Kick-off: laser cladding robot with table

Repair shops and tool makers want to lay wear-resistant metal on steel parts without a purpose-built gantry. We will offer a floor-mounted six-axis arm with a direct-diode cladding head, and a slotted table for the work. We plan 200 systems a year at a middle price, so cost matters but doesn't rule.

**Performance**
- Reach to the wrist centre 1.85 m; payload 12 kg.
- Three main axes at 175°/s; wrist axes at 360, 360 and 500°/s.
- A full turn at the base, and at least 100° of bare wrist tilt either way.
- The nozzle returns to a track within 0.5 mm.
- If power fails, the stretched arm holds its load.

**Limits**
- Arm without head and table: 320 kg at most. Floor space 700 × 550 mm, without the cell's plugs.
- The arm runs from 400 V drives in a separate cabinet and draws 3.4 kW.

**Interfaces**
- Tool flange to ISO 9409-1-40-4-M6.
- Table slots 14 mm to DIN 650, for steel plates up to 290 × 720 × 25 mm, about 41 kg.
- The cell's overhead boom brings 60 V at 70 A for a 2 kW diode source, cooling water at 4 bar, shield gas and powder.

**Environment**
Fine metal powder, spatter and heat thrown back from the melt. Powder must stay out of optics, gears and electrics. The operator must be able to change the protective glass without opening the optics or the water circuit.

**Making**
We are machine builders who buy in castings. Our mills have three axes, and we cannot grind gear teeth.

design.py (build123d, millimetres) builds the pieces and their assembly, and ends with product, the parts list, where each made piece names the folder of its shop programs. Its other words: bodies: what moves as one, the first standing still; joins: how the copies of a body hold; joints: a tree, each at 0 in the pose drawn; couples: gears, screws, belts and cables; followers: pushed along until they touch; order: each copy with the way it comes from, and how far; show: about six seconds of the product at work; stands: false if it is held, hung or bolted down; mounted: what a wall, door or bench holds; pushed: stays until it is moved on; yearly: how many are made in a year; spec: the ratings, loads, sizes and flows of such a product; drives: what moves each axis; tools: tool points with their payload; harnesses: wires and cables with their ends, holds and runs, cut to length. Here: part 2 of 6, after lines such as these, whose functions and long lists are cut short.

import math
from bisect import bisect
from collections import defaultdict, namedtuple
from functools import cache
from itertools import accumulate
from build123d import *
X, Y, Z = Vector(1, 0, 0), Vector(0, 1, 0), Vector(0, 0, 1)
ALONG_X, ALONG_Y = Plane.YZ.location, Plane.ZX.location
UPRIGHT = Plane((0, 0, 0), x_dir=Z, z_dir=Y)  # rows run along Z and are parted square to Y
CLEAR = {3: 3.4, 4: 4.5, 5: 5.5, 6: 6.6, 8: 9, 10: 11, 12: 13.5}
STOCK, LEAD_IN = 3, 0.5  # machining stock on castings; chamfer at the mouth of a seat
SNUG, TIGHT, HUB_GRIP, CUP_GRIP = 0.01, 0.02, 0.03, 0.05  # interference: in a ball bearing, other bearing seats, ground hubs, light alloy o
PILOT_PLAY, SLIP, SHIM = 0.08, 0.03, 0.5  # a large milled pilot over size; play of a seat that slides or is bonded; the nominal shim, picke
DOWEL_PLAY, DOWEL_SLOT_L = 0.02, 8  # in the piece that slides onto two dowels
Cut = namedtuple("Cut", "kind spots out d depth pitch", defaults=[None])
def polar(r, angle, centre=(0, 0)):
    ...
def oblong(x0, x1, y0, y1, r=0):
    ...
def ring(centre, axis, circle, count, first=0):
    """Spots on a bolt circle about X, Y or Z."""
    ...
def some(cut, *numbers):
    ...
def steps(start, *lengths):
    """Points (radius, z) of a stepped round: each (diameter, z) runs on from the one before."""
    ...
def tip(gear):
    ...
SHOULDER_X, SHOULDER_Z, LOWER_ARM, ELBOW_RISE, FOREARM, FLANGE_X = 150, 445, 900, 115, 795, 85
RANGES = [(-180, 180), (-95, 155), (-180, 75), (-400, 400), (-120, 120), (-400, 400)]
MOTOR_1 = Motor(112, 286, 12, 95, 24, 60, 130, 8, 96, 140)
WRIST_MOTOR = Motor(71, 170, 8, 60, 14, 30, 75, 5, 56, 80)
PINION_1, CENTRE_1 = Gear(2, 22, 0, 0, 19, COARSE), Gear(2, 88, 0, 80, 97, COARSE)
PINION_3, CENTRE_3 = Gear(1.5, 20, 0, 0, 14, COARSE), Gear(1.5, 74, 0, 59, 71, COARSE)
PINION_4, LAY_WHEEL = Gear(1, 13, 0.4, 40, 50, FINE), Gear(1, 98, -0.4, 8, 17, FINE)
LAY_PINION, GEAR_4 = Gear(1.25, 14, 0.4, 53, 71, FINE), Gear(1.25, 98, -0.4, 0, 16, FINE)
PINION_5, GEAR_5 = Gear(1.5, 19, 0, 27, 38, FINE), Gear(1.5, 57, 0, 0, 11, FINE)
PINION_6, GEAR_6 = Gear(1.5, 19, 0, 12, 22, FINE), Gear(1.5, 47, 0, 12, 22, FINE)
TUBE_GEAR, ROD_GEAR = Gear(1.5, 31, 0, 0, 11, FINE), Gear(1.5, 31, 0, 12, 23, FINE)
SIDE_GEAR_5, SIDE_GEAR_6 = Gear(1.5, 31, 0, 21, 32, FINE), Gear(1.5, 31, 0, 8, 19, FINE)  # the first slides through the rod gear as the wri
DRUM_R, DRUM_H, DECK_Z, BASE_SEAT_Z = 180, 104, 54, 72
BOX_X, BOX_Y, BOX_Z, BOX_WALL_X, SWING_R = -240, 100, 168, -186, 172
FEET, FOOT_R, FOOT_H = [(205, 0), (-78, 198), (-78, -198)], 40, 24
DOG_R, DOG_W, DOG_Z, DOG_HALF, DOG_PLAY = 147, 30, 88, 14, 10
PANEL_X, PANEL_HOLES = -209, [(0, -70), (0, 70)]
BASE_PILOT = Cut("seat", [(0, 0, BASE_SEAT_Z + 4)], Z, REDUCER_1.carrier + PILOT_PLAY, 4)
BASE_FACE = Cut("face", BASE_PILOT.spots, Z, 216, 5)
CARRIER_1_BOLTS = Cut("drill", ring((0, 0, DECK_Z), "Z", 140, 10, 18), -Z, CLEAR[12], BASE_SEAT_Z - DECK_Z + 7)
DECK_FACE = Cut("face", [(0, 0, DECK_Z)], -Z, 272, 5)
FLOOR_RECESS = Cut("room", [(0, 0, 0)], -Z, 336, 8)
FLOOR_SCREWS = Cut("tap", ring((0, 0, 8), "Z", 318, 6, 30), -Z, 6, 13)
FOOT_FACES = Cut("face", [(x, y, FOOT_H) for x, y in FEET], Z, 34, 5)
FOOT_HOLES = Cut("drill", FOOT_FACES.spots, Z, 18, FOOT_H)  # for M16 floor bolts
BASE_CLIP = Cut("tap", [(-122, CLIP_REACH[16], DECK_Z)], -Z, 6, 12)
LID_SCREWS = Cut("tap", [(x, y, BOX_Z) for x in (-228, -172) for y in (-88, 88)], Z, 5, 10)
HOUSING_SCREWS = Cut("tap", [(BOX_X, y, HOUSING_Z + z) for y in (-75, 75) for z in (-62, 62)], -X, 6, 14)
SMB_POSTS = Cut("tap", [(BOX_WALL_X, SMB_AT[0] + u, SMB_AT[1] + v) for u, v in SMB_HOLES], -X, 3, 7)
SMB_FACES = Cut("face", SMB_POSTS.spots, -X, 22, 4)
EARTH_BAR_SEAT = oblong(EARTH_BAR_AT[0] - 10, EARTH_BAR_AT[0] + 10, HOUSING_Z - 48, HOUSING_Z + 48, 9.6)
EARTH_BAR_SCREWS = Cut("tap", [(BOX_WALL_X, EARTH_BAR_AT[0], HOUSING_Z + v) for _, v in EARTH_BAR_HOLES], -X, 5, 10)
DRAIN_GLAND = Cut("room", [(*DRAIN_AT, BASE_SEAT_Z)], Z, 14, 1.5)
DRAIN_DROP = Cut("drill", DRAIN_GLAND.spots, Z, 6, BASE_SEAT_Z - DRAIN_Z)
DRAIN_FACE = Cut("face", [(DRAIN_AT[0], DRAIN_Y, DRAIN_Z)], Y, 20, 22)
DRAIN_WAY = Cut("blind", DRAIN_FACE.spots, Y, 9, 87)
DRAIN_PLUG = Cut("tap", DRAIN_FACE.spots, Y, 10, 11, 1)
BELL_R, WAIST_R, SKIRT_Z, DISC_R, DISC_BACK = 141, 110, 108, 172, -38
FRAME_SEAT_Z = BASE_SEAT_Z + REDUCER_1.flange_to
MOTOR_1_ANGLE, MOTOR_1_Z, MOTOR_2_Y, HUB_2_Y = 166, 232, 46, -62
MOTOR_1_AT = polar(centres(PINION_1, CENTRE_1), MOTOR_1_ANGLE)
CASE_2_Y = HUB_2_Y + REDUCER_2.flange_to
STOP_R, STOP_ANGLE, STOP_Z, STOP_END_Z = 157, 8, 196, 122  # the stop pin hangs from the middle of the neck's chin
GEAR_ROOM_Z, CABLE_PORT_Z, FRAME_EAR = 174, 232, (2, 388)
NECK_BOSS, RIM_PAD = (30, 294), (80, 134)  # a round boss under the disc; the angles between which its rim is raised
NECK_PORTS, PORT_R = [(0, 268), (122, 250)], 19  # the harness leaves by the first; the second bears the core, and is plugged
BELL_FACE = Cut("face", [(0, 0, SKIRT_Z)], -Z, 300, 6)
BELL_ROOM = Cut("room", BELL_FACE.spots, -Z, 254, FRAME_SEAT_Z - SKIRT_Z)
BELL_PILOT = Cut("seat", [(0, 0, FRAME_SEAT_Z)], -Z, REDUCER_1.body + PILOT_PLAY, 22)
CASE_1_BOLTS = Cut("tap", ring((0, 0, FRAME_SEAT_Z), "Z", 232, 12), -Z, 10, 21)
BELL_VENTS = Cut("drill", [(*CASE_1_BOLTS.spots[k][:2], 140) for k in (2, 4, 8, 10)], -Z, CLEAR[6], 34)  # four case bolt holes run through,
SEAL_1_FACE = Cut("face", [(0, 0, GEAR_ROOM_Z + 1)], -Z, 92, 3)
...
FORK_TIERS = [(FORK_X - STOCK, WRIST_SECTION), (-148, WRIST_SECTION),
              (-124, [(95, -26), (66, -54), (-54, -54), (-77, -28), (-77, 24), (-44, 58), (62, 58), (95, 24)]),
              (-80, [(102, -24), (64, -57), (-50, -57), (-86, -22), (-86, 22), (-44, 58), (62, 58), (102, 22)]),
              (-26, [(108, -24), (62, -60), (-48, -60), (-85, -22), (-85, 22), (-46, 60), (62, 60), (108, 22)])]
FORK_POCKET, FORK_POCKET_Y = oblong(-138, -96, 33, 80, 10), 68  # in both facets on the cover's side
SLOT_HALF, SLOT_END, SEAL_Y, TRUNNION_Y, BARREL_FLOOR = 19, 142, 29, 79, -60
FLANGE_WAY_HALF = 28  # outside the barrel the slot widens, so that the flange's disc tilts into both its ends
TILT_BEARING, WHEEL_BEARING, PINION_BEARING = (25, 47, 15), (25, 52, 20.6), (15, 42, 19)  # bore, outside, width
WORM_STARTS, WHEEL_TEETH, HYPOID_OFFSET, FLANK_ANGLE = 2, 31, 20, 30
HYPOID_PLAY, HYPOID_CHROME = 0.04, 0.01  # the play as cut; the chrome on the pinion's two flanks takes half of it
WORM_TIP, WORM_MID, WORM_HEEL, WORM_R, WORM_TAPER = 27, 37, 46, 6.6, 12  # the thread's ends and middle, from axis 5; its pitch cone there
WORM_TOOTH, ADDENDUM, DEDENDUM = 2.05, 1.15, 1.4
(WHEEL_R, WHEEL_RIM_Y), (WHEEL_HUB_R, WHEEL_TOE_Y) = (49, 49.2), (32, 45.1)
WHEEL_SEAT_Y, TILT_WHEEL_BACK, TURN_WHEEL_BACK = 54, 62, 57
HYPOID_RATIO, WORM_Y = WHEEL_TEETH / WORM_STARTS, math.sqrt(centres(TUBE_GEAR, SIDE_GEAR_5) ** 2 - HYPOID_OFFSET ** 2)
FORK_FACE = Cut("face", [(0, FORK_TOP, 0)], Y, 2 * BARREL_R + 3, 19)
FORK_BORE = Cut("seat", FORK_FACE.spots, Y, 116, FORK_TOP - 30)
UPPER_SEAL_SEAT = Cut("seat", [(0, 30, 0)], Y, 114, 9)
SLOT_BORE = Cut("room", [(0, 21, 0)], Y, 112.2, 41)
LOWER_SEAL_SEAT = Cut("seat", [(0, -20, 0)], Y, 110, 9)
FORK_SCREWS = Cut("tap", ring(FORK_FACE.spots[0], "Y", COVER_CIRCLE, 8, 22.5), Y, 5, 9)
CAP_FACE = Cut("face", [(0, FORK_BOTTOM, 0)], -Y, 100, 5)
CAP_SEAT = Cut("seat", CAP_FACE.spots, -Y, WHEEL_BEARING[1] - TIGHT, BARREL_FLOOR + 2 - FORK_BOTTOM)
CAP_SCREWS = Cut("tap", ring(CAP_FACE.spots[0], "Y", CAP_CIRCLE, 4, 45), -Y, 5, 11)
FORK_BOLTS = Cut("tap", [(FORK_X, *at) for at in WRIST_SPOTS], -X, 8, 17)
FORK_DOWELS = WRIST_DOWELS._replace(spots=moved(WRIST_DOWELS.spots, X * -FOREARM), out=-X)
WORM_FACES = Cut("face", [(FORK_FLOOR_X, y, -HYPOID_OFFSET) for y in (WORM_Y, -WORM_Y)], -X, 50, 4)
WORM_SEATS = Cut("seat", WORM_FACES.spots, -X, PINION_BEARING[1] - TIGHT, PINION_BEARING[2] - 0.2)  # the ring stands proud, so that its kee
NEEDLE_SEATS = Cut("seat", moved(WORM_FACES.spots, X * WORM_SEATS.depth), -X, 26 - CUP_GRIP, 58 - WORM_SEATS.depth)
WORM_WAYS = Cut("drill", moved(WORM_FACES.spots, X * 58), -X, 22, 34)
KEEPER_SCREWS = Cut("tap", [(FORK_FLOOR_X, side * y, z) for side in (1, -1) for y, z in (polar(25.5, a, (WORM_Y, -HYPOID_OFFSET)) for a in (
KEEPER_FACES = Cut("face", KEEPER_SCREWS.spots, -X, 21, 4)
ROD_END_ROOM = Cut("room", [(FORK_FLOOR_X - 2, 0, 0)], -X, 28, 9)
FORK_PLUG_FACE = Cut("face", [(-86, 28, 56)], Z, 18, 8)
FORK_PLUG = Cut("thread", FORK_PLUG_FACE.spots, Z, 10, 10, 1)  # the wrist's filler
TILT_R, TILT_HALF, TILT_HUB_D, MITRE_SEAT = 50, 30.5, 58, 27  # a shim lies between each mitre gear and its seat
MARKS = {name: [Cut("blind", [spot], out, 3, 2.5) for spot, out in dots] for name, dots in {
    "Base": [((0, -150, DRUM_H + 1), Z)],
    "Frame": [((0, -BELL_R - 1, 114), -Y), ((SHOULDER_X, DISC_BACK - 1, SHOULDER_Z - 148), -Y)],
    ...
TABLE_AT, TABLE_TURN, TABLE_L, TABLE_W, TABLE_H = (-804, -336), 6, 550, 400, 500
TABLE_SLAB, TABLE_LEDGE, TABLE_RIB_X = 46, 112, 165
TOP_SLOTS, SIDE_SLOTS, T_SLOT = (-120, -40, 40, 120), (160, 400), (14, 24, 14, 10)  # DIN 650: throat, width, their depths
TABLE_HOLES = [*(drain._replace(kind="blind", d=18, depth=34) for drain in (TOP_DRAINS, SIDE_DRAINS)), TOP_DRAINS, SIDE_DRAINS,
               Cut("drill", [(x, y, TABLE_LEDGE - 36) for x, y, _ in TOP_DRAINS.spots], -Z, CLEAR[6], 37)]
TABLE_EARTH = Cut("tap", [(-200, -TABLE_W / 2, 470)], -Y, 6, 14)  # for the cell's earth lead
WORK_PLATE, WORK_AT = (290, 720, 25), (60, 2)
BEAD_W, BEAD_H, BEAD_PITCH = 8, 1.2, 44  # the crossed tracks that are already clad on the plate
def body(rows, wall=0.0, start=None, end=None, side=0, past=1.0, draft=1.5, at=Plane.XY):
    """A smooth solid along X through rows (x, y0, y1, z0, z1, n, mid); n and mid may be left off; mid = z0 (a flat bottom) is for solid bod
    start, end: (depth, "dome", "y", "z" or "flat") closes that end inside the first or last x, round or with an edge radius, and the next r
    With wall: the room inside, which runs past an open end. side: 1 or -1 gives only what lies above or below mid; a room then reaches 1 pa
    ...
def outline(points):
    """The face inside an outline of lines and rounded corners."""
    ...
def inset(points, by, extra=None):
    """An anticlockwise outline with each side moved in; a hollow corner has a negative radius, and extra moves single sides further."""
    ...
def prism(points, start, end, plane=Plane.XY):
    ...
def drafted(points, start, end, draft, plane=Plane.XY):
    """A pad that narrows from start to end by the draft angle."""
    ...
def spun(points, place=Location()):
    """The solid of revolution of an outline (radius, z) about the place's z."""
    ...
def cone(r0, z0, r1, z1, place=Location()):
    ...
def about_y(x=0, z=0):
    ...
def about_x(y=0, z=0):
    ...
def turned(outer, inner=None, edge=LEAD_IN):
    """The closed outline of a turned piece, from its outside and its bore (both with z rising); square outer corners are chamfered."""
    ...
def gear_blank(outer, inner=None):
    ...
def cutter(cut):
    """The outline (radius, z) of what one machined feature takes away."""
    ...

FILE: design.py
def machine(*cuts):
    """Takes machined features out of the part being built."""
    if cuts:
        add([spun(cutter(cut), Plane(spot, z_dir=cut.out).location) for cut in cuts for spot in cut.spots], mode=Mode.SUBTRACT, clean=False)


def take(*solids):
    for solid in solids:
        add(solid, mode=Mode.SUBTRACT, clean=False)


def face_off(at, out):
    """Mills the part being built flat at a plane."""
    take(prism(oblong(-700, 700, -700, 700), 0, 50, Plane(at, z_dir=out)))


def holes(spots, d, z, depth, kind="drill"):
    return Cut(kind, [(x, y, z) for x, y in spots], Z, d, depth)


def flank(module, teeth, shift, backlash):
    """The root radius, and (radius, half the tooth's angle) at the foot, middle and tip of an involute flank."""
    pressure, pitch_r = math.radians(20), module * teeth / 2
    base, root, top = pitch_r * math.cos(pressure), pitch_r - module * (1.25 - shift), pitch_r + module * (1 + shift)
    half = (math.pi * module / 2 + 2 * shift * module * math.tan(pressure) - backlash) / (2 * pitch_r) + math.tan(pressure) - pressure
    radii = [max(base, root) + (top - max(base, root)) * share for share in (0, 0.38, 1)]
    return root, [(r, math.degrees(half - math.tan(math.acos(base / r)) + math.acos(base / r))) for r in radii]


def cut_teeth(gear):
    """Gives the blank being built its toothed rim; a tooth lies on +X."""
    root, side = flank(gear.module, gear.teeth, gear.shift, gear.thinning)
    step, foot, edges = 360 / gear.teeth, side[0][1], []
    for k in range(gear.teeth):
        up, down = [polar(r, k * step - a) for r, a in side], [polar(r, k * step + a) for r, a in side[::-1]]
        if root < side[0][0]:
            edges += [Edge.make_line(polar(root, k * step - foot), up[0]), Edge.make_line(down[2], polar(root, k * step + foot))]
        edges += [Edge.make_three_point_arc(*up), Edge.make_line(up[2], down[0]), Edge.make_three_point_arc(*down),
                  Edge.make_line(polar(root, k * step + foot), polar(root, (k + 1) * step - foot))]
    rim = root - 0.1
    take(spun(oblong(rim, tip(gear), gear.start, gear.end)))
    extrude(Pos(0, 0, gear.start) * Face(Wire(edges), [Wire.make_circle(rim)]), gear.end - gear.start, dir=Z, clean=False)


def key_size(shaft):
    """DIN 6885: width, height, depth in the shaft."""
    return (8, 7, 4) if shaft > 22 else (5, 5, 3)


def hub_keyway(bore):
    width, height, sunk = key_size(bore)
    take(prism(oblong(0, bore / 2 + height - sunk + 0.3, -width / 2, width / 2), -100, 200))


def shaft_keyway(shaft, z, length):
    width, _, sunk = key_size(shaft)
    with BuildSketch(Plane.YZ.offset(shaft / 2 - sunk)) as slot:
        with Locations((0, z)):
            SlotOverall(length, width - TIGHT, rotation=90)  # DIN 6885, P9: it grips the key
    extrude(slot.sketch, sunk, mode=Mode.SUBTRACT)


def dowel_slot(dowels):
    """The place of the slot that takes the second of two dowels; it points at the first."""
    first, second = map(Vector, dowels.spots)
    return Plane(second, x_dir=first - second, z_dir=dowels.out)


def hole_and_slot(dowels):
    """The first dowel places the part being built, and the second only keeps it from turning."""
    machine(some(dowels, 0)._replace(d=dowels.d + DOWEL_PLAY))
    with BuildSketch(dowel_slot(dowels)) as slot:
        SlotOverall(DOWEL_SLOT_L, dowels.d + DOWEL_PLAY)
    extrude(slot.sketch, -dowels.depth, mode=Mode.SUBTRACT)


def revolved(profile, *cuts):
    """A turned piece with its machined features."""
    with BuildPart() as piece:
        revolve(Plane.XZ * outline(profile), Axis.Z)
        machine(*cuts)
    return piece.part


# ================================================================ castings
def base_shape():
    """The base as it leaves the sand, but for its cored rooms."""
    with BuildPart() as base:
        add(spun([(0, -STOCK), (DRUM_R, -STOCK), (DRUM_R - 3, 84, 12), (SWING_R - 2, DRUM_H, 4), (0, DRUM_H)]))
        add(drafted(oblong(BOX_X - 5.8, -100, -BOX_Y - 3, BOX_Y + 3, 10), -STOCK, BOX_Z + STOCK, 1.2) - cone(SWING_R, DRUM_H, SWING_R + 2, 180))
        for x, y in FEET:
            reach, turn = math.hypot(x, y), Rot(0, 0, math.degrees(math.atan2(y, x)))
            tiers = [(-STOCK, reach + FOOT_R, FOOT_R), (FOOT_H - 2, reach + FOOT_R - 1, FOOT_R - 1), (94, DRUM_R - 8, 22)]
            add(Solid.make_loft([turn * Pos(0, 0, z) * outline(oblong(100, end, -r, r, r - 1)).outer_wire() for z, end, r in tiers], ruled=True))
            take(drafted(oblong(reach - 19, reach + 70, -19, 19, 18), FOOT_H + 2, 110, -2, Plane(turn)))
        take(spun([(0, DRUM_H), (129, DRUM_H), (128, BASE_SEAT_Z + 7, 3), (0, BASE_SEAT_Z + 7)]))  # well of the reducer
    return base.part


def base_room():
    """The cable room under the deck, the room for the boards, its hatch and the tunnel between them."""
    section = [(-56, 14, 6), (56, 14, 6), (82, 40, 6), (82, 130, 6), (56, 156, 6), (-56, 156, 6), (-82, 130, 6), (-82, 40, 6)]
    with BuildPart() as room:
        add(spun([(0, -10), (150, -10), (150, DECK_Z - STOCK, 8), (29, DECK_Z - STOCK, 5), (26, BASE_SEAT_Z + 8), (0, BASE_SEAT_Z + 8)]))
        add(prism(section, BOX_X - 20, BOX_WALL_X - 2, Plane.YZ))
        add(prism(oblong(PANEL_X - 18, PANEL_X + 18, -78, 78, 4), 120, BOX_Z + 20) - prism(oblong(-300, PANEL_X - 10, -100, 100), 100, 154))
        add(prism(oblong(-50, 50, 16, DECK_Z + 6, 8), BOX_WALL_X - 10, -140, Plane.YZ))
    return room.part


def make_base():
    with BuildPart() as base:
        add(base_shape())
        take(base_room())
        face_off((0, 0, 0), -Z)
        face_off((0, 0, BOX_Z), Z)
        face_off((BOX_X, 0, 0), -X)
        machine(FLOOR_RECESS, DECK_FACE, FLOOR_SCREWS, CARRIER_1_BOLTS, BASE_CLIP, BASE_FACE, BASE_PILOT, FOOT_FACES, FOOT_HOLES,
                LID_SCREWS, HOUSING_SCREWS, SMB_FACES, SMB_POSTS, EARTH_BAR_SCREWS, DRAIN_GLAND, DRAIN_DROP, DRAIN_FACE, DRAIN_WAY, DRAIN_PLUG, *MARKS["Base"])
        take(prism(EARTH_BAR_SEAT, BOX_WALL_X - 4, BOX_WALL_X, Plane.YZ))
        extrude(Rot(0, 0, STOP_ANGLE) * dog_track(DOG_HALF + DOG_PLAY, DOG_W, DOG_Z), DRUM_H - DOG_Z, dir=Z, mode=Mode.SUBTRACT)
    return base.part


def dog_track(half, width, z):
    with BuildSketch(Plane.XY.offset(z)) as track:
        SlotArc(Edge.make_three_point_arc(*[polar(DOG_R, 180 + a) for a in (-half, 0, half)]), width)
    return track.sketch


NECK_ROWS = [(170, -34, 166, -36, 96, (2.6, 5), 0), (200, -34, 178, -36, 96, (2.7, 6), 0), (245, -34, 200, -36, 92, (3.8, 6), 0), (290, -32, 226, -36, 88, (4.5, 6), 0),
             (335, -23, 252, -35, 72, (4, 6), 0), (400, -10, 266, -32, 30, (3.5, 6), 0), (440, 14, 250, -28, 16, 3.5, 0)]
NECK_THROAT = [(WAIST_R - 3, 150), (260, 150), (260, 214), (WAIST_R - 3, 191, 6)]  # about axis 1: the neck's chin overhangs the waist
NECK_RECESS = [(0, 10), (146, 10), (150, 30), (158, 34, 8), (172, 100), (0, 100)]  # about axis 2: the disc lies sunk in the neck
PEDESTAL_ROWS = [(128, -126, -70, -14, 40, 2, 0), (142, -137, -60, -22, 58, 2.4, 0), (158, -149, -54, -27, 70, 2.6, 0), (184, -157, -48, -31, 78, 3, 0),
                 (212, -168, -44, -35, 87, 6, 0), (MOTOR_1_Z + STOCK, -168, -44, -35, 87, 6, 0)]


def rim_pad():
    """The raised length of the disc's rim, drafted both ways from the parting."""
    arc = Edge.make_three_point_arc(*[polar(DISC_R - 5, a, (SHOULDER_X, SHOULDER_Z)) for a in (RIM_PAD[0], sum(RIM_PAD) / 2, RIM_PAD[1])])
    tiers = []
    for y, width in ((-14, 20), (0, 24), (30, 20)):
        with BuildSketch(Plane.XZ.offset(-y)) as tier:
            SlotArc(arc, width)
        tiers.append(tier.sketch.wire())
    return Solid.make_loft(tiers, ruled=True)


def frame_shape():
    """Bell, neck, shoulder disc and the pedestal of motor 1, as cast."""
    shoulder = about_y(SHOULDER_X, SHOULDER_Z)
    with BuildPart() as frame:
        add(body(NECK_ROWS, at=UPRIGHT))
        take(spun(NECK_THROAT), spun(NECK_RECESS, shoulder))
        add(spun([(0, SKIRT_Z - STOCK), (BELL_R, SKIRT_Z - STOCK), (BELL_R - 1, 116, 10), (125, 150, 60), (WAIST_R + 3, 166, 30), (WAIST_R, 188, 12), (0, 198)]))
        add(body(PEDESTAL_ROWS, at=UPRIGHT))
        add(cone(30, DISC_BACK - STOCK, 32, 0, about_y(*POST_AT)))
        add(spun([(0, DISC_BACK - STOCK), (DISC_R - 1, DISC_BACK - STOCK), (DISC_R, 0), (DISC_R - 1, 20, 9), (153, 23, 4), (148, 36, 8), (119, 42, 4),
                  (114, MOTOR_2_Y + STOCK), (0, MOTOR_2_Y + STOCK)], shoulder))
        add(spun([(0, -36), (25, -36), (26, 0), (24, 40, 5), (7, 40), (6, 30), (0, 30)], about_y(*FRAME_EAR)))  # boss for a lifting eye
        add(spun([(0, 50), (24, 50), (22, 95, 5), (0, 95)], about_y(*NECK_BOSS)))
        add(rim_pad())
    return frame.part


def frame_rooms():
    """The gear room under the bell with the hollow of the neck, and the well of reducer 2."""
    cored = PINION_1_ROOM.d / 2 - STOCK
    with BuildPart() as room:
        add(spun([(0, SKIRT_Z - 10), (124, SKIRT_Z - 10), (124, FRAME_SEAT_Z - STOCK), (103, FRAME_SEAT_Z - STOCK), (103, 137), (97, 137),
                  (97, GEAR_ROOM_Z, 4), (33, GEAR_ROOM_Z), (33, 190), (26, 194), (24, 204), (0, 204)]))
        add(prism(oblong(-23, 27, 196, 300, 16), -28, 14, Plane.XZ))
        add(spun([(0, 147), (cored, 147, 3), (cored, MOTOR_1_Z + 10), (0, MOTOR_1_Z + 10)], Pos(MOTOR_1_AT)))
        add(cone(PORT_R, 20, PORT_R, 110, about_y(8, CABLE_PORT_Z)))
        add(prism([(14, 206, 12), (118, 206, 16), (130, 268, 12), (64, 286, 60), (14, 296, 10)], -56, 14, Plane.XZ))
        add(prism([(40, 208, 10), (112, 208, 14), (122, 262, 10), (40, 280, 10)], -72, -50, Plane.XZ))
        add([cone(PORT_R, -60, PORT_R, 0, about_y(*at)) for at in NECK_PORTS])
    well = [(0, -50), (139, -50), (139, CASE_2_Y - STOCK), (117, CASE_2_Y - STOCK), (117, 17), (106, 17), (105, 30, 3), (30, 30), (30, 60), (0, 60)]
    return room.part, spun(well, about_y(SHOULDER_X, SHOULDER_Z))


def make_frame():
    with BuildPart() as frame:
        add(frame_shape())
        take(*frame_rooms(), prism(oblong(*MOTOR_1_FACE, 10), MOTOR_1_Z, MOTOR_1_Z + 8))
        machine(BELL_FACE, BELL_ROOM, BELL_PILOT, CASE_1_BOLTS, BELL_VENTS, SEAL_1_FACE, SEAL_1_SEAT, STOP_HOLE,
                MOTOR_1_PILOT, MOTOR_1_GLAND, PINION_1_ROOM, MOTOR_1_SCREWS,
                DISC_FACE, DISC_ROOM, DISC_PILOT, CASE_2_BOLTS, POST_FACE, POST_HOLE, BRACKET_FACE, BRACKET_SCREWS,
                MOTOR_2_FACE, MOTOR_2_PILOT, MOTOR_2_GLAND, MOTOR_2_SCREWS, DISC_PLUGS, BELL_PLUG_FACE, BELL_PLUG, *MARKS["Frame"])
    return frame.part


def window(width, height):
    x, z = WINDOW_AT
    return oblong(x - width / 2, x + width / 2, z - height / 2, z + height / 2, 0.36 * width)


def stop_lug(end):
    """The lug that meets the stop sleeve past this end of axis 2's range, drafted both ways from the parting."""
    side = math.copysign(1, end)
    face = POST_ANGLE + end + side * (OVERRUN + math.degrees(math.asin(SLEEVE_D / 2 / POST_R)))
    shape = [(*polar(side * back, face + 90, polar(r, face)), corner) for r, back, corner in STOP_LUG][::int(side)]
    tiers = [(ARM_MID - 10, 2.5), (ARM_MID, -0.6), (STOP_LUG_Y, 0.8)]
    return Solid.make_loft([Plane.XZ.offset(-y) * outline(inset(shape, by)).outer_wire() for y, by in tiers], ruled=True)


def lower_arm_shape():
    elbow = about_y(0, LOWER_ARM)
    with BuildPart() as arm:
        add(body(ARM_ROWS, **ARM_ENDS))
        add(spun([(0, -135), (91, -135), (95, -120), (112, ARM_MID), (110, HUB_2_Y + 7), (0, HUB_2_Y + 7)], about_y()))
        add(spun([(0, -140), (71, -140), (73, ARM_MID), (72, HUB_3_Y + 7), (0, HUB_3_Y + 7)], elbow))
        add(drafted(window(56, 90), 56, -WINDOW_Y - 2, 5, Plane.XZ))
        add(spun([(0, 100), (19, 100), (17, 128, 4), (0, 129)], about_x(ARM_MID, ARM_BOSS_Z)))
        add([drafted(oblong(x - 12, x + 12, z - 22, z + 22, 9), 74, 57, 5, Plane.XZ) for x, z in ARM_LUGS])
        add(drafted(ARM_RIB, 65, 55, 8, Plane.XZ))
        add(drafted(oblong(96, 126, ARM_BOSS_Z - 22, ARM_BOSS_Z + 22, 8), -ARM_MID, 62, 2, Plane.XZ))
        for x, z in SCALLOPS:
            take(drafted(oblong(x - 30, x + 30, z - 80, z + 44, 22), 52, 30, -20, Plane.XZ))
        add([stop_lug(end) for end in RANGES[1]])
    return arm.part


def lower_arm_room():
    """The hollow of the lower arm with its three openings and the cable hole on axis 3."""
    elbow = about_y(0, LOWER_ARM)
    with BuildPart() as room:
        add(body(ARM_ROWS, ARM_WALL, **ARM_ENDS))
        take(cone(125, -83, 140, -50, about_y()), cone(94, -118, 100, -140, about_y()))
        take(cone(76, -107, 100, -85, elbow), cone(76, -125, 84, -140, elbow))
        take(prism(window(60, 96), 40, 62, Plane.XZ), prism(oblong(-70, 140, 110, 250, 20), 40, 60, Plane.XZ))
        take(cone(8, ARM_EARTH_FACE.spots[0][1] + 2, 12, -128, about_y(*WINDOW_AT)))
        add(cone(75, -83, 75, -150, about_y()))
        add(cone(55, -107, 55, -155, elbow))
        add(cone(26, -110, 18, -80, elbow))
        add(prism(window(32, 50), 30, 70, Plane.XZ))
    return room.part


def make_lower_arm():
    with BuildPart() as arm:
        add(lower_arm_shape())
        take(lower_arm_room())
        machine(HUB_2_RIM, HUB_3_RIM, HUB_2_FLOOR, HUB_3_FLOOR, CARRIER_2_BOLTS, CARRIER_3_BOLTS, HUB_2_SCREWS, HUB_3_SCREWS,
                HUB_2_FACE, HUB_2_PILOT, HUB_3_FACE, HUB_3_PILOT, WINDOW_FACE, WINDOW_SCREWS, ARM_EARTH_FACE, ARM_EARTH, *ARM_HOLES, *MARKS["Lower arm"])
    return arm.part


@cache
def elbow_half(near, wall=0, rim=0):
    """The elbow's skin on one side of its parting, or with a wall the room inside: upright sides, a wide facet and a flat cheek."""
    way = 1 if near else -1
    (y1, in1, back1), (y2, in2, back2) = ELBOW_NEAR if near else ELBOW_FAR
    tiers = []
    for y, by, back in ((rim, wall, 0), (y1 - way * 0.3 * wall, in1 + wall, back1), (y2 - way * wall, in2 + 0.55 * wall, back2)):
        edge = inset(ELBOW_OUTLINE, by, [back * share for share in ELBOW_FRONT])
        radii = [max(r - by, ELBOW_CORNER - wall) if r > 0 else wall - r + by / 8 for _, _, r in ELBOW_OUTLINE]
        tiers.append(Plane.XZ.offset(-y) * outline([(x, z, r) for (x, z, _), r in zip(edge, radii)]))
    with BuildPart() as half:
        loft(tiers, ruled=True)
        fillet([e for e in half.edges() if abs((e @ 0).Y - (e @ 1).Y) < 0.01 and abs((e @ 0).Y) > 10], ELBOW_EDGE - wall)
    return half.part


def under_cover():
    """What the front wall and the gear chamber may fill of the cover."""
    return elbow_half(True, COVER_WALL + COVER_GAP)


def behind(x, y=-200):
    return prism(oblong(-300, x, y, 200), -300, 400)


EAR_SEATS = [(oblong(EAR_X, EAR_X + 10, z - 13, z + 13, 4.8), y + 7.5) for y, z in EARS]


def ears(start, end):
    return [drafted(oblong(start, end, z - 12, z + 12, 5), 44, 10 - y, 2, Plane.XZ) for y, z in EARS]


def elbow_housing_shape():
    with BuildPart() as housing:
        add([elbow_half(True), elbow_half(False)])
        add(cone(BOSS_R + 2.5, 0, BOSS_R, BOSS_Y - STOCK, about_y()))
        add(spun([(0, 84), (NOSE_R, 87, 10), (NOSE_R, JOINT_X + 10), (0, JOINT_X + 10)], about_x(*AXIS_4)))
        add(drafted(oblong(66, 111, 46, 93, 15), 40, STOCK - BOSS_Y, 2, Plane.XZ))  # boss of the buffer
        add(ears(JOINT_X - 28, JOINT_X + 10))
        add(behind(JOINT_X + STOCK), mode=Mode.INTERSECT)
        take(spun([(0, BOSS_Y - 6), (95, BOSS_Y - 6), (93.5, CASE_3_Y - STOCK), (77.5, CASE_3_Y - STOCK), (76.5, -37), (62.5, -37), (61.5, -20), (0, -20)], about_y()))
    return housing.part


def pillar_boss():
    return cone(11, -10, 10, PILLAR_BOSS_H + STOCK, about_y(*PILLARS[1]))


RIM_END_X = WALL_X - 18  # the rim is milled up to here, and is as cast beside the front wall


def elbow_housing_room():
    """The motor room behind the front wall, with the bosses that stand in it, and the cover's place round that wall."""
    wall = under_cover() & prism(oblong(WALL_X, 200, -10, 200), NOTCH_Z - 10, 400)
    above = prism([(-300, STOCK), (RIM_END_X - 6, STOCK), (RIM_END_X - 3, 0), (200, 0), (200, 200), (-300, 200)], -300, 400) - wall
    with BuildPart() as room:
        add(elbow_half(False, ELBOW_WALL, STOCK + 1))
        add(behind(WALL_X), mode=Mode.INTERSECT)
        take(cone(104, -60, 101, -20, about_y()), cone(73, -30, 71, MOTOR_3_Y + 2, about_y()), cone(66, -60, 63, MOTOR_3_Y + 2, about_y(*MOTOR_3_AT)))
        take(*[cone(13, -60, 10, MOTOR_3_Y + 2, about_y(x, z)) for x, _, z in MOTOR_3_SCREWS.spots])
        take(*[cone(15, -60, 10, 10, about_y(x, z)) for x, _, z in POST_TAPS.spots + RIM_TAPS.spots])
        add(above)
        take(pillar_boss())
    return room.part


def make_elbow_housing():
    with BuildPart() as housing:
        add(elbow_housing_shape())
        take(elbow_housing_room(), behind(RIM_END_X, 0) - cone(14, -1, 14, 30, about_y(*PILLARS[1])), prism(oblong(*MOTOR_3_FACE, 9.6), 0, 9, Plane(MOTOR_3_PLACE)))
        face_off((JOINT_X, 0, 0), X)
        machine(BOSS_FACE, BUFFER_3_FACE, BOSS_ROOM, BOSS_PILOT, GEAR_3_ROOM, SEAL_3_SEAT, TUBE_3_HOLE, CASE_3_BOLTS, CASE_3_VENTS, BUFFER_3_SCREW, RIM_SEATS, RIM_HOLES,
                MOTOR_3_PILOT, MOTOR_3_GLAND, PINION_3_ROOM, MOTOR_3_SCREWS, BOSS_PLUG_FACE, BOSS_PLUG, POST_TAPS, PILLAR_BOSS_FACE, PILLAR_BOSS_TAP,
                *WRIST_MOTOR_BORES, WRIST_MOTOR_FACES, WRIST_MOTOR_GLANDS, WRIST_MOTOR_SCREWS, LAY_REAR_SEAT, LAY_RELIEF, ROD_ROOM, JOINT_HOLES, EAR_BOLTS, WALL_DOWELS,
                *MARKS["Elbow housing"])
    return housing.part


def elbow_panel(tiers):
    return Solid.make_loft([Plane.XZ.offset(-y) * outline(inset(ELBOW_PANEL, by)).outer_wire() for y, by in tiers], ruled=True)

def elbow_cover_room():
    """The inside of the cover with its bosses, and the mouth that lies round the nose."""
    lay_y, lay_z = LAY_AT
    with BuildPart() as room:
        add([elbow_half(True, COVER_WALL, -3), elbow_panel([(104, 7), (117, 7.5), (126 - COVER_WALL, 12)])])
        take(*[spun([(0, -10), (10, -10), (10, 26, 8), (0, 30)], about_y(*at)) for at in RIM_SPOTS])
        take(*[cone(14, PILLAR_H - 2, 22, 124, about_y(*at)) for at in PILLARS])
        take(*[cone(7, y - CHEEK_SCREWS.depth, 10, y, about_y(x, z)) for x, y, z in CHEEK_SCREWS.spots])
        add([cone(NOSE_R + 1.5, STEP_X, NOSE_R + 1.5, 240, about_x(*AXIS_4)), prism(oblong(CHAMBER_X, 240, -20, 30, 8), NOTCH_Z, 60)])
        add(prism(oblong(-20, lay_y + 19.5, lay_z - 19.5, lay_z + 19.5, 19), CHAMBER_X - 12, 220, Plane.YZ))
    return room.part


def elbow_cover_skin():
    with BuildPart() as cover:
        add([elbow_half(True, 0, -2), elbow_panel([(104, -0.5), (119, 0), (126, 8)]), drafted(ELBOW_PAD, 0, -110, 1.5, Plane.XZ)])
        take(*[spun([(0, PILLAR_H + 8), (11, PILLAR_H + 8, 3), (17, 128), (0, 128)], about_y(*at)) for at in PILLARS])
    return cover.part


@cache
def make_elbow_cover():
    """One shell over motors and gear chamber, from the back of the elbow to its nose."""
    with BuildPart() as cover:
        add(elbow_cover_skin())
        take(elbow_cover_room())
        face_off((0, GASKET_T, 0), -Y)
        machine(PILLAR_FACES, RIM_TAPS, COVER_SEATS, PILLAR_HOLES, CHEEK_SCREWS, PLUG_WINDOW)
    return cover.part


def make_cover_gasket():
    rim = make_elbow_cover().faces().filter_by(Plane.XZ).group_by(Axis.Y)[0].sort_by(SortBy.AREA)[-1]
    with BuildPart() as gasket:
        extrude(Plane.ZX.offset(GASKET_T).to_local_coords(rim), FOAM_FREE * GASKET_T, dir=Z)
        machine(holes([at[::-1] for at in RIM_SPOTS], 12.6, 2, 2))  # round the rings that the screws clamp on
    return gasket.part


def make_sealing_tape():
    """Stuck round the gear chamber, it closes the motor room under the cover."""
    with BuildPart() as tape:
        add(elbow_half(True, COVER_WALL - (FOAM_FREE - 1) * COVER_GAP))
        add(prism(oblong(JOINT_X + 2, JOINT_X + 12, FOAM_FREE * GASKET_T, 200), 0, 400), mode=Mode.INTERSECT)
        take(under_cover())
    return tape.part


def forearm_housing_shape():
    """The gear chamber with the nose; a casting of its own, so that a three-axis mill reaches its seats."""
    with BuildPart() as housing:
        add([under_cover(), elbow_half(False)])
        add(spun([(0, JOINT_X - 10), (NOSE_R, JOINT_X - 10), (NOSE_R, 228, 50), (64, 266, 70), (62, NOSE_X + STOCK), (0, NOSE_X + STOCK)], about_x(*AXIS_4)))
        add(drafted(oblong(-27, 27, -39, 39, 8), -44, STOCK, 2, Plane(MANIFOLD)))
        add(ears(JOINT_X - 10, EAR_X + STOCK))
        add(spun([(0, CHAMBER_X - 10), (18, CHAMBER_X - 10), (16, 199, 9), (0, 200)], about_x(*LAY_AT)))  # boss round the layshaft's front bearing
        add(prism(oblong(JOINT_X - STOCK, 400, -200, 200), 0, 400), mode=Mode.INTERSECT)
    return housing.part


def forearm_housing_room():
    """The gear chamber with its oil room, and the bore for the forearm."""
    rear = JOINT_X - 10
    with BuildPart() as room:
        add(spun([(0, rear), (68, rear), (68, CHAMBER_X - 2), (50, CHAMBER_X - 2), (50, 204), (62, 212), (62, 232), (50, 256), (50, NOSE_X + 10), (0, NOSE_X + 10)], about_x(*AXIS_4)))
        add(spun([(0, rear), (53, rear), (53, STEP_X, 7), (0, STEP_X)], about_x(*LAY_AT)))
        add(cone(17, rear, 13, CHAMBER_X - 2, about_x(*LAY_AT)))
        add(spun([(0, rear), (17, rear), (17, 136), (12, 142), (12, STEP_X, 6), (0, STEP_X)], about_x(*WRIST_MOTORS_AT[0])))
        add([cone(19, rear, 19, STEP_X, about_x(*at)) for at in WRIST_MOTORS_AT[1:]])
        add(prism([(139, 40, 5), (168, 45, 10), (168, 160, 30), (152, 244, 6), (139, 244, 6)], -80, 42, Plane.XZ))
        add(cone(11, 50, 10, 83, about_y(*CHAMBER_PLUG.spots[0][::2])))
    return room.part


def make_forearm_housing():
    with BuildPart() as housing:
        add(forearm_housing_shape())
        take(forearm_housing_room(), *[prism(shape, -floor, 90, Plane.XZ) for shape, floor in EAR_SEATS])
        face_off((JOINT_X, 0, 0), -X)
        machine(*CHAMBER_FACES, REAR_SEAT, LAY_FRONT_SEAT, JOINT_BOLTS, EAR_HOLES, NOSE_FACE, NOSE_SEAT,
                CHAMBER_PLUG_FACE, CHAMBER_PLUG, CHAMBER_DRAIN_FACE, CHAMBER_DRAIN, MANIFOLD_FACE, MANIFOLD_SCREWS, *MARKS["Forearm housing"])
        hole_and_slot(JOINT_DOWELS)
    return housing.part


def faceted(tiers):
    """An eight-sided body along X, whose wide faces are drafted both ways from the parting."""
    wires = []
    for x, section in tiers:
        edge = [(y, z, 7) for y, z in section]
        wires.append(Plane.YZ.offset(x) * outline([*edge[:2], (0, edge[1][1] - 2), *edge[2:6], (0, edge[5][1] + 2), *edge[6:]]).outer_wire())
    return Solid.make_loft(wires, ruled=True)


def forearm_shape():
    with BuildPart() as forearm:
        add(faceted([(WRIST_X - 22, WRIST_SECTION), (WRIST_X + STOCK, WRIST_SECTION)]))
        take(prism([(580, -100), (WRIST_X - 17, -100), (WRIST_X - 19.5, 0), (WRIST_X - 17, 100), (580, 100)], -80, 80))
        add(spun([(0, TAIL_X - STOCK), (43, TAIL_X - STOCK), (43, 276), (48, 282), (48, 296), (53, 300), (53, 312, 4), (49, 322, 20), (46, 576, 30), (56, 596, 6), (57, 612), (0, 612)], ALONG_X))
    return forearm.part


def forearm_room():
    return spun([(0, TAIL_X - 40), (20.5, TAIL_X - 40), (20.5, 202), (31, 214), (31, 300), (41, 330), (38, 568), (20.5, 594), (20.5, WRIST_X + 40), (0, WRIST_X + 40)], ALONG_X)


def seal_loop(width, start, end, plane=Plane.XY):
    return prism(inset(WRIST_SEAL, -width / 2), start, end, plane) - prism(inset(WRIST_SEAL, width / 2), start, end, plane)


def make_forearm():
    with BuildPart() as forearm:
        add(forearm_shape())
        take(forearm_room())
        add(spun(turned(FOREARM_JOURNALS), ALONG_X), mode=Mode.INTERSECT)
        machine(TAIL_SEAT, GEAR_4_SCREWS, TUBE_SEAL_SEAT, FRONT_SEAT, WRIST_HOLES, WRIST_DOWELS, *MARKS["Forearm"])
        take(seal_loop(2.8, WRIST_X - 1.5, WRIST_X, Plane.YZ))
    return forearm.part


def wrist_fork_shape():
    with BuildPart() as fork:
        add(faceted(FORK_TIERS))
        pocket = drafted(FORK_POCKET, -FORK_POCKET_Y, -110, -4, Plane.XZ)
        take(pocket, pocket.mirror(Plane.XY))
        add(spun([(0, FORK_BOTTOM - STOCK), (42, FORK_BOTTOM - STOCK), (BARREL_R - 1.5, -70, 14), (BARREL_R + 0.5, 0), (BARREL_R - 1, FORK_TOP + STOCK), (0, FORK_TOP + STOCK)], ALONG_Y))
    return fork.part


def wrist_fork_rooms():
    """The barrel's room with the slot for the flange shaft, and the gear room."""
    with BuildPart() as barrel:
        add(spun([(0, BARREL_FLOOR), (52, BARREL_FLOOR, 3), (52, -18), (54, -18), (54, FORK_TOP + 25), (0, FORK_TOP + 25)], ALONG_Y))
        slot = outline(oblong(40, 80, -SLOT_HALF, SLOT_HALF)) + outline(oblong(BARREL_R + 1, 110, -FLANGE_WAY_HALF, FLANGE_WAY_HALF, 3))
        revolve(slot.rotate(Axis.Y, -SLOT_END), Axis.Y, 2 * SLOT_END)
    with BuildPart() as gears:
        add(prism(inset(WRIST_SEAL, 3.5), FORK_X - 10, FORK_FLOOR_X - 2, Plane.YZ))
        add(prism(oblong(-48, 48, 18, 48, 12), FORK_FLOOR_X - 10, -76, Plane.YZ))
        add(prism(oblong(-11, 11, -44, 30, 10), FORK_FLOOR_X - 10, -70, Plane.YZ))
        add([cone(9, FORK_FLOOR_X - 10, 9, -74, about_x(y, -HYPOID_OFFSET)) for y in (WORM_Y, -WORM_Y)])
    return barrel.part, gears.part


def make_wrist_fork():
    with BuildPart() as fork:
        add(wrist_fork_shape())
        take(*wrist_fork_rooms())
        face_off((FORK_X, 0, 0), -X)
        machine(FORK_FACE, FORK_BORE, UPPER_SEAL_SEAT, SLOT_BORE, LOWER_SEAL_SEAT, FORK_SCREWS, CAP_FACE, CAP_SEAT, CAP_SCREWS,
                FORK_BOLTS, WORM_FACES, KEEPER_FACES, ROD_END_ROOM, WORM_SEATS, NEEDLE_SEATS, WORM_WAYS, KEEPER_SCREWS,
                FORK_PLUG_FACE, FORK_PLUG, *MARKS["Wrist fork"])
        hole_and_slot(FORK_DOWELS)
    return fork.part


def table_shape():
    """A box table, open at its back and ends: top, front, ledge and two ribs."""
    x, y = TABLE_L / 2, TABLE_W / 2
    web = TABLE_SLAB - y - 4
    section = [(-y - STOCK, -STOCK), (web, -STOCK), (web, TABLE_LEDGE - 36, 8), (y - 90, TABLE_LEDGE - 31, 4), (y - 90, TABLE_LEDGE - 5, 4), (web, TABLE_LEDGE, 8),
               (web, TABLE_H - TABLE_SLAB - 4, 8), (y, TABLE_H - TABLE_SLAB + 3, 4), (y, TABLE_H + STOCK), (-y - STOCK, TABLE_H + STOCK)]
    with BuildPart() as table:
        add(prism(section, -x - 10, x + 10, Plane.YZ))
        add(prism([(-x - 4, -y - STOCK), (x + 4, -y - STOCK), (x - 4, y), (-x + 4, y)], -20, TABLE_H + 20), mode=Mode.INTERSECT)
        for at in (-TABLE_RIB_X, TABLE_RIB_X):
            add(prism([(at - 13, 30 - y), (at + 13, 30 - y), (at + 6, y, 3), (at - 6, y, 3)], -STOCK, TABLE_H - 30))
    return table.part


def t_slot(at, level, way):
    throat, width, neck, head = T_SLOT
    half = [(throat / 2, 0), (throat / 2, neck), (width / 2, neck), (width / 2, neck + head)]
    return [(at + u, level + way * v) for u, v in half + [(-u, v) for u, v in half[::-1]]]


def make_table():
    with BuildPart() as table:
        add(table_shape())
        face_off((0, 0, 0), -Z)
        face_off((0, 0, TABLE_H), Z)
        face_off((0, -TABLE_W / 2, 0), -Y)
        take(*[prism(t_slot(y, TABLE_H, -1), -TABLE_L, TABLE_L, Plane.YZ) for y in TOP_SLOTS])
        take(*[prism([p[::-1] for p in t_slot(z, -TABLE_W / 2, 1)], -TABLE_L, TABLE_L, Plane.YZ) for z in SIDE_SLOTS])
        machine(*TABLE_HOLES, TABLE_EARTH)
    return table.part


def make_work_plate():
    with BuildPart() as plate:
        with BuildSketch():
            RectangleRounded(*WORK_PLATE[:2], 16)
        extrude(amount=WORK_PLATE[2] - BEAD_H)
        fillet(plate.edges().group_by(Axis.Z)[-1], 5)
        with BuildSketch(Plane.XY.offset(WORK_PLATE[2] - BEAD_H)):
            with GridLocations(0, BEAD_PITCH * math.sqrt(2), 1, 15):
                for angle in (45, -45):
                    Rectangle(WORK_PLATE[1], BEAD_W, rotation=angle)
            RectangleRounded(WORK_PLATE[0] - 20, WORK_PLATE[1] - 20, 6, mode=Mode.INTERSECT)
        extrude(amount=BEAD_H)
    return plate.part


# ================================================================ gears and shafts
def tube_end(gear, shoulder):
    """The blank of a gear on the drive tube: teeth, the seal's land with its lead-in, journal and spigot."""
    end = shoulder + 14 + SPIGOT
    return gear_blank([*steps(0, (tip(gear), gear.end), (TUBE_SEAL[0], shoulder - 2)), (14.2, shoulder), *steps(shoulder, (25 + SNUG, end - SPIGOT), (SPIGOT_D, end))],
                      steps(0, (CUP_BORE, CUP_DEPTH), (14, end)))


LARGE_BORE, SMALL_BORE = MOTOR_1.shaft + SLIP, WRIST_MOTOR.shaft + SLIP  # the pinions slide on by hand over their keys, on retaining compound
CUP_BORE, SPIGOT_D = NEEDLE_OD - HUB_GRIP, 20.04
PINION_1_BLANK = gear_blank(steps(0, (tip(PINION_1), PINION_1.end), (36, 72)), steps(0, (LARGE_BORE, 72)))
PINION_3_BLANK = gear_blank(steps(0, (tip(PINION_3), PINION_3.end), (24, 22)), steps(0, (SMALL_BORE, 22)))
PINION_4_BLANK = gear_blank(steps(0, (24, 29), (11, PINION_4.start), (tip(PINION_4), PINION_4.end)), steps(0, (SMALL_BORE, 26), (0, PINION_4.end)))
PINION_4_SET = Cut("thread", [(12, 0, 14)], X, 4, 6)
PINION_4_VENT = Cut("drill", [(-12, 0, 24.5)], -X, 2, 6)  # lets the air out of the blind bore
PINION_5_BLANK = gear_blank(steps(0, (24, PINION_5.start), (tip(PINION_5), PINION_5.end)), steps(0, (SMALL_BORE, PINION_5.end)))
PINION_6_BLANK = gear_blank(steps(0, (24, PINION_6.start), (tip(PINION_6), PINION_6.end)), steps(0, (SMALL_BORE, PINION_6.end)))
LAY_WHEEL_BLANK = gear_blank(steps(0, (28, LAY_WHEEL.start), (tip(LAY_WHEEL), LAY_WHEEL.end)), steps(0, (14, LAY_WHEEL.end)))
LAYSHAFT_BLANK = gear_blank(steps(0, (12 + SNUG, 8), (13.8, 30), (14 + HUB_GRIP, 47), (15, LAY_PINION.start), (tip(LAY_PINION), LAY_PINION.end), (15, 73.7), (12, 86)))
GEAR_4_BLANK = gear_blank(steps(0, (tip(GEAR_4), GEAR_4.end), (88, 20 - SHIM)), steps(0, (TUBE_SEAL_SEAT.d, TUBE_SEAL_SEAT.depth), (42, 16), (JOURNAL_D + 0.05, 20 - SHIM)))
GEAR_4_HOLES = Cut("drill", ring((0, 0, 0), "Z", 64, 8), -Z, CLEAR[6], 16)
GEAR_5_BLANK = tube_end(GEAR_5, TAIL_X - GEAR_5_X)
GEAR_6_BLANK = gear_blank(steps(0, (24, GEAR_6.start), (tip(GEAR_6), GEAR_6.end), (24, 25)), steps(0, (ROD_D + 0.02, 25)))
TUBE_GEAR_BLANK = tube_end(TUBE_GEAR, TUBE_GEAR_X - TUBE_BEARING_X - 12)
ROD_GEAR_BLANK = gear_blank(steps(0, (24, ROD_GEAR.start), (tip(ROD_GEAR), ROD_GEAR.end)), steps(0, (ROD_D + 0.02, ROD_GEAR.end)))
CROSS_PIN = Cut("ream", [(12, 0, PIN_FROM_END)], X, 4, 25)
SIDE_GEAR_NOSE = (23.5, 2)  # bears on the inner ring of the pinion's bearing
SIDE_GEAR_5_BLANK = gear_blank(steps(0, SIDE_GEAR_NOSE, (25, SIDE_GEAR_5.start), (tip(SIDE_GEAR_5), 32)), steps(0, (15.02, 32)))
SIDE_GEAR_6_BLANK = gear_blank(steps(0, SIDE_GEAR_NOSE, (25, SIDE_GEAR_6.start), (tip(SIDE_GEAR_6), SIDE_GEAR_6.end), (25, 32)), steps(0, (15.02, 32)))


def spur_gear(blank, gear, keyed_bore=None, *cuts):
    with BuildPart() as wheel:
        revolve(Plane.XZ * outline(blank), Axis.Z)
        if keyed_bore:
            hub_keyway(keyed_bore)
        machine(*cuts)
        cut_teeth(gear)
    return wheel.part


def make_axis_1_pinion():
    return spur_gear(PINION_1_BLANK, PINION_1, 24)


def make_axis_3_pinion():
    return spur_gear(PINION_3_BLANK, PINION_3, 14)


def make_axis_4_pinion():
    return spur_gear(PINION_4_BLANK, PINION_4, None, PINION_4_SET, PINION_4_VENT)


def make_axis_5_pinion():
    return spur_gear(PINION_5_BLANK, PINION_5, 14)


def make_axis_6_pinion():
    return spur_gear(PINION_6_BLANK, PINION_6, 14)


def make_lay_wheel():
    return spur_gear(LAY_WHEEL_BLANK, LAY_WHEEL, 14)


LAY_KEY, WORM_KEY, WHEEL_KEY, FLANGE_KEY = (14, 38.5, 12), (15, 144, 20), (15, -20.5, 10), (15, 20.5, 10)  # shaft, place, length


def make_layshaft():
    with BuildPart() as shaft:
        add(spur_gear(LAYSHAFT_BLANK, LAY_PINION))
        shaft_keyway(*LAY_KEY)
    return shaft.part


def make_axis_4_gear():
    return spur_gear(GEAR_4_BLANK, GEAR_4, None, GEAR_4_HOLES)


def make_axis_5_gear():
    return spur_gear(GEAR_5_BLANK, GEAR_5)


def make_axis_6_gear():
    return spur_gear(GEAR_6_BLANK, GEAR_6, None, CROSS_PIN)


def make_tube_gear():
    return spur_gear(TUBE_GEAR_BLANK, TUBE_GEAR)


def make_rod_gear():
    return spur_gear(ROD_GEAR_BLANK, ROD_GEAR, None, CROSS_PIN)


def make_tilt_side_gear():
    return spur_gear(SIDE_GEAR_5_BLANK, SIDE_GEAR_5, 15)


def make_turn_side_gear():
    return spur_gear(SIDE_GEAR_6_BLANK, SIDE_GEAR_6, 15)


TUBE_L, ROD_L = TUBE_TO - TUBE_FROM, ROD_TO - ROD_FROM
TUBE_ENDS = [Cut("ream", [(0, 0, z)], out, 20, SPIGOT + 2) for z, out in ((0, -Z), (TUBE_L, Z))]
ROD_LEAD_IN = [(ROD_D / 2 - 0.45, 0), (ROD_D / 2, 1.5)]  # this end goes through both seals
ROD_HOLES = Cut("ream", [(ROD_D / 2, 0, z) for z in (PIN_FROM_END, ROD_L - PIN_FROM_END)], X, 4, 14)


def make_drive_tube():
    return revolved(oblong(TUBE_D / 2 - TUBE_WALL, TUBE_D / 2, 0, TUBE_L), *TUBE_ENDS)


def make_drive_rod():
    return revolved(turned(ROD_LEAD_IN + [(ROD_D / 2, ROD_L, 0)]), ROD_HOLES)


# Each hypoid pair is a tapered two-start pinion on a coned face wheel, right-handed for axis 5 and left-handed for axis 6; both are drawn about axis 5.
# All flanks are involute helicoids, and the base cylinders of mating flanks touch one plane: four teeth bear at once, each along a line.
# At its lead angle of 11 degrees a pair can be driven back by hand. The shim at the pinion's shoulder draws the taper into mesh.
# Both are cut to size in steel that comes hardened to 450 HB, so that no quench moves their flanks; hard chrome on the pinion runs on phosphate on the wheel.
FLANK_SLOPE = math.tan(math.radians(FLANK_ANGLE))


def pitch_cone(z):
    return WORM_R + (z - WORM_MID) * math.tan(math.radians(WORM_TAPER))


def flank_rise(side):
    """The lead for each radian of the thread's flank toward the shank (1) or the tip (-1)."""
    return HYPOID_OFFSET / (HYPOID_RATIO - side / FLANK_SLOPE)


def thread_flank(side, r, angle):
    """Where along the pinion a flank lies, at a radius and an angle in radians."""
    rise = flank_rise(side)
    here, pitch = (math.acos(min(rise / FLANK_SLOPE / radius, 1)) for radius in (r, WORM_R))
    return WORM_MID + rise * angle + side * (WORM_TOOTH / 2 - rise * (math.tan(here) - here - math.tan(pitch) + pitch))


def groove_point(r, hand):
    """The bottom of a wheel's groove at a radius, and the directions in which its two flanks rise from there."""
    flanks = []
    for side in (1, -1):
        base = flank_rise(side) * HYPOID_RATIO
        unwound = math.sqrt(r * r - base * base) - thread_flank(side, 1, side * math.pi / 2) - side * HYPOID_PLAY / 2
        flanks.append((math.asin(base / r), unwound / base, side * FLANK_SLOPE / base))
    (lean, turn, rate), other = flanks
    depth = (other[0] + other[1] - lean - turn) / (rate - other[2])
    angle = lean + turn + rate * depth
    rises = [Vector(*polar(math.copysign(FLANK_SLOPE, rate), hand * math.degrees(angle - lean)), 1) for lean, _, rate in flanks]
    return Vector(*polar(r, hand * math.degrees(angle)), -WORM_Y - depth), rises


WORM_LEAD, GROOVE_RADII = math.pi * (flank_rise(1) + flank_rise(-1)), range(WHEEL_HUB_R - 3, WHEEL_R + 5)
WORM_SHOULDER = -FORK_FLOOR_X - WORM_SEATS.depth - SHIM
SIDE_GEAR_AT = WORM_SHOULDER + SHIM + PINION_BEARING[2]
WORM_TAIL = SIDE_GEAR_AT + SIDE_GEAR_5.end - 0.5
WORM_RACE = 17, 20, 20  # two hardened rings on each shank: the needles run on the first, and the second is the fixed bearing's shoulder
WORM_COLLAR = WORM_SHOULDER - 2 * WORM_RACE[2]
WORM_SHANK = (14, WORM_HEEL + 14), (19.9, WORM_COLLAR), (WORM_RACE[0] + SNUG, WORM_SHOULDER - 1), (15, WORM_TAIL)
WORM_NOSE = [(4.5, WORM_TIP), *((pitch_cone(z) + ADDENDUM, z) for z in (WORM_TIP + 1, WORM_HEEL))]
WORM_BLANK = turned(WORM_NOSE + steps(WORM_HEEL + 2.5, *WORM_SHANK))
WORM_END = Cut("tap", [(0, 0, WORM_TAIL)], Z, 6, 13)
TILT_WHEEL_BLANK = turned([(WHEEL_R, -TILT_WHEEL_BACK), (WHEEL_R, -WHEEL_RIM_Y), (WHEEL_HUB_R + 0.3, -WHEEL_TOE_Y)],
                          steps(-TILT_WHEEL_BACK, (31.04, -WHEEL_SEAT_Y), (2 * WHEEL_HUB_R, -WHEEL_TOE_Y)), 0.3)
TILT_WHEEL_HOLES = Cut("sink", ring((0, 0, -TILT_WHEEL_BACK), "Z", 46, 8), -Z, CLEAR[5], 9)
TURN_WHEEL_BLANK = turned([*steps(0.5 - TRUNNION_Y, (25 + SNUG, WHEEL_BEARING[2] - TRUNNION_Y), (31, -TURN_WHEEL_BACK), (2 * WHEEL_R, -WHEEL_RIM_Y)), (WHEEL_HUB_R + 0.3, -WHEEL_TOE_Y),
                           *steps(-WHEEL_TOE_Y, (31, -MITRE_SEAT - TILT_BEARING[2] - SHIM), (25 + TIGHT, -MITRE_SEAT), (15 + HUB_GRIP, -14))], edge=0.3)
TURN_WHEEL_RELIEF = (WHEEL_HUB_R - 10, WHEEL_HUB_R, -WHEEL_RIM_Y)


def hypoid_pinion(hand):
    sections = []
    for k in range(-42, 31):  # sections of the groove, 15 degrees apart
        angle, middle = k * math.pi / 12, WORM_MID + WORM_LEAD * (k / 24 + 0.5 / WORM_STARTS)
        root = max(pitch_cone(middle) - DEDENDUM, 2.6)
        near, far = ([Vector(*polar(r, hand * math.degrees(angle)), thread_flank(side, r, angle + ahead)) for r in (root, root + 1.2, root + 3.2)]
                     for side, ahead in ((1, 0), (-1, 2 * math.pi / WORM_STARTS)))
        sections.append(Wire([Edge.make_three_point_arc(*near), Edge.make_line(near[2], far[2]), Edge.make_three_point_arc(*far[::-1]), Edge.make_line(far[0], near[0])]))
    half_turns = [Solid.make_loft(sections[k:k + 13]) for k in range(0, len(sections) - 1, 12)]
    with BuildPart() as pinion:
        revolve(Plane.XZ * outline(WORM_BLANK), Axis.Z)
        take(*[Rot(0, 0, 360 * k / WORM_STARTS) * groove for k in range(WORM_STARTS) for groove in half_turns])
        shaft_keyway(*WORM_KEY)
        machine(WORM_END)
    return pinion.part


def make_tilt_hypoid_pinion():
    return hypoid_pinion(1)


def make_turn_hypoid_pinion():
    return hypoid_pinion(-1)


def cut_grooves(hand):
    stations = [groove_point(r, hand) for r in GROOVE_RADII[::2]]
    groove = Solid.make_loft([Wire.make_polygon([at, *(at + rise * 4 for rise in rises)]) for at, rises in stations])
    with PolarLocations(0, WHEEL_TEETH):
        add(groove, mode=Mode.SUBTRACT)


def make_tilt_hypoid_wheel():
    with BuildPart() as wheel:
        add(revolved(TILT_WHEEL_BLANK, TILT_WHEEL_HOLES))
        cut_grooves(1)
    return wheel.part


def make_turn_hypoid_wheel():
    with BuildPart() as wheel:
        add(revolved(TURN_WHEEL_BLANK))
        take(spun(oblong(*TURN_WHEEL_RELIEF, 1 - WHEEL_TOE_Y)))
        shaft_keyway(*WHEEL_KEY)
        cut_grooves(-1)
    return wheel.part
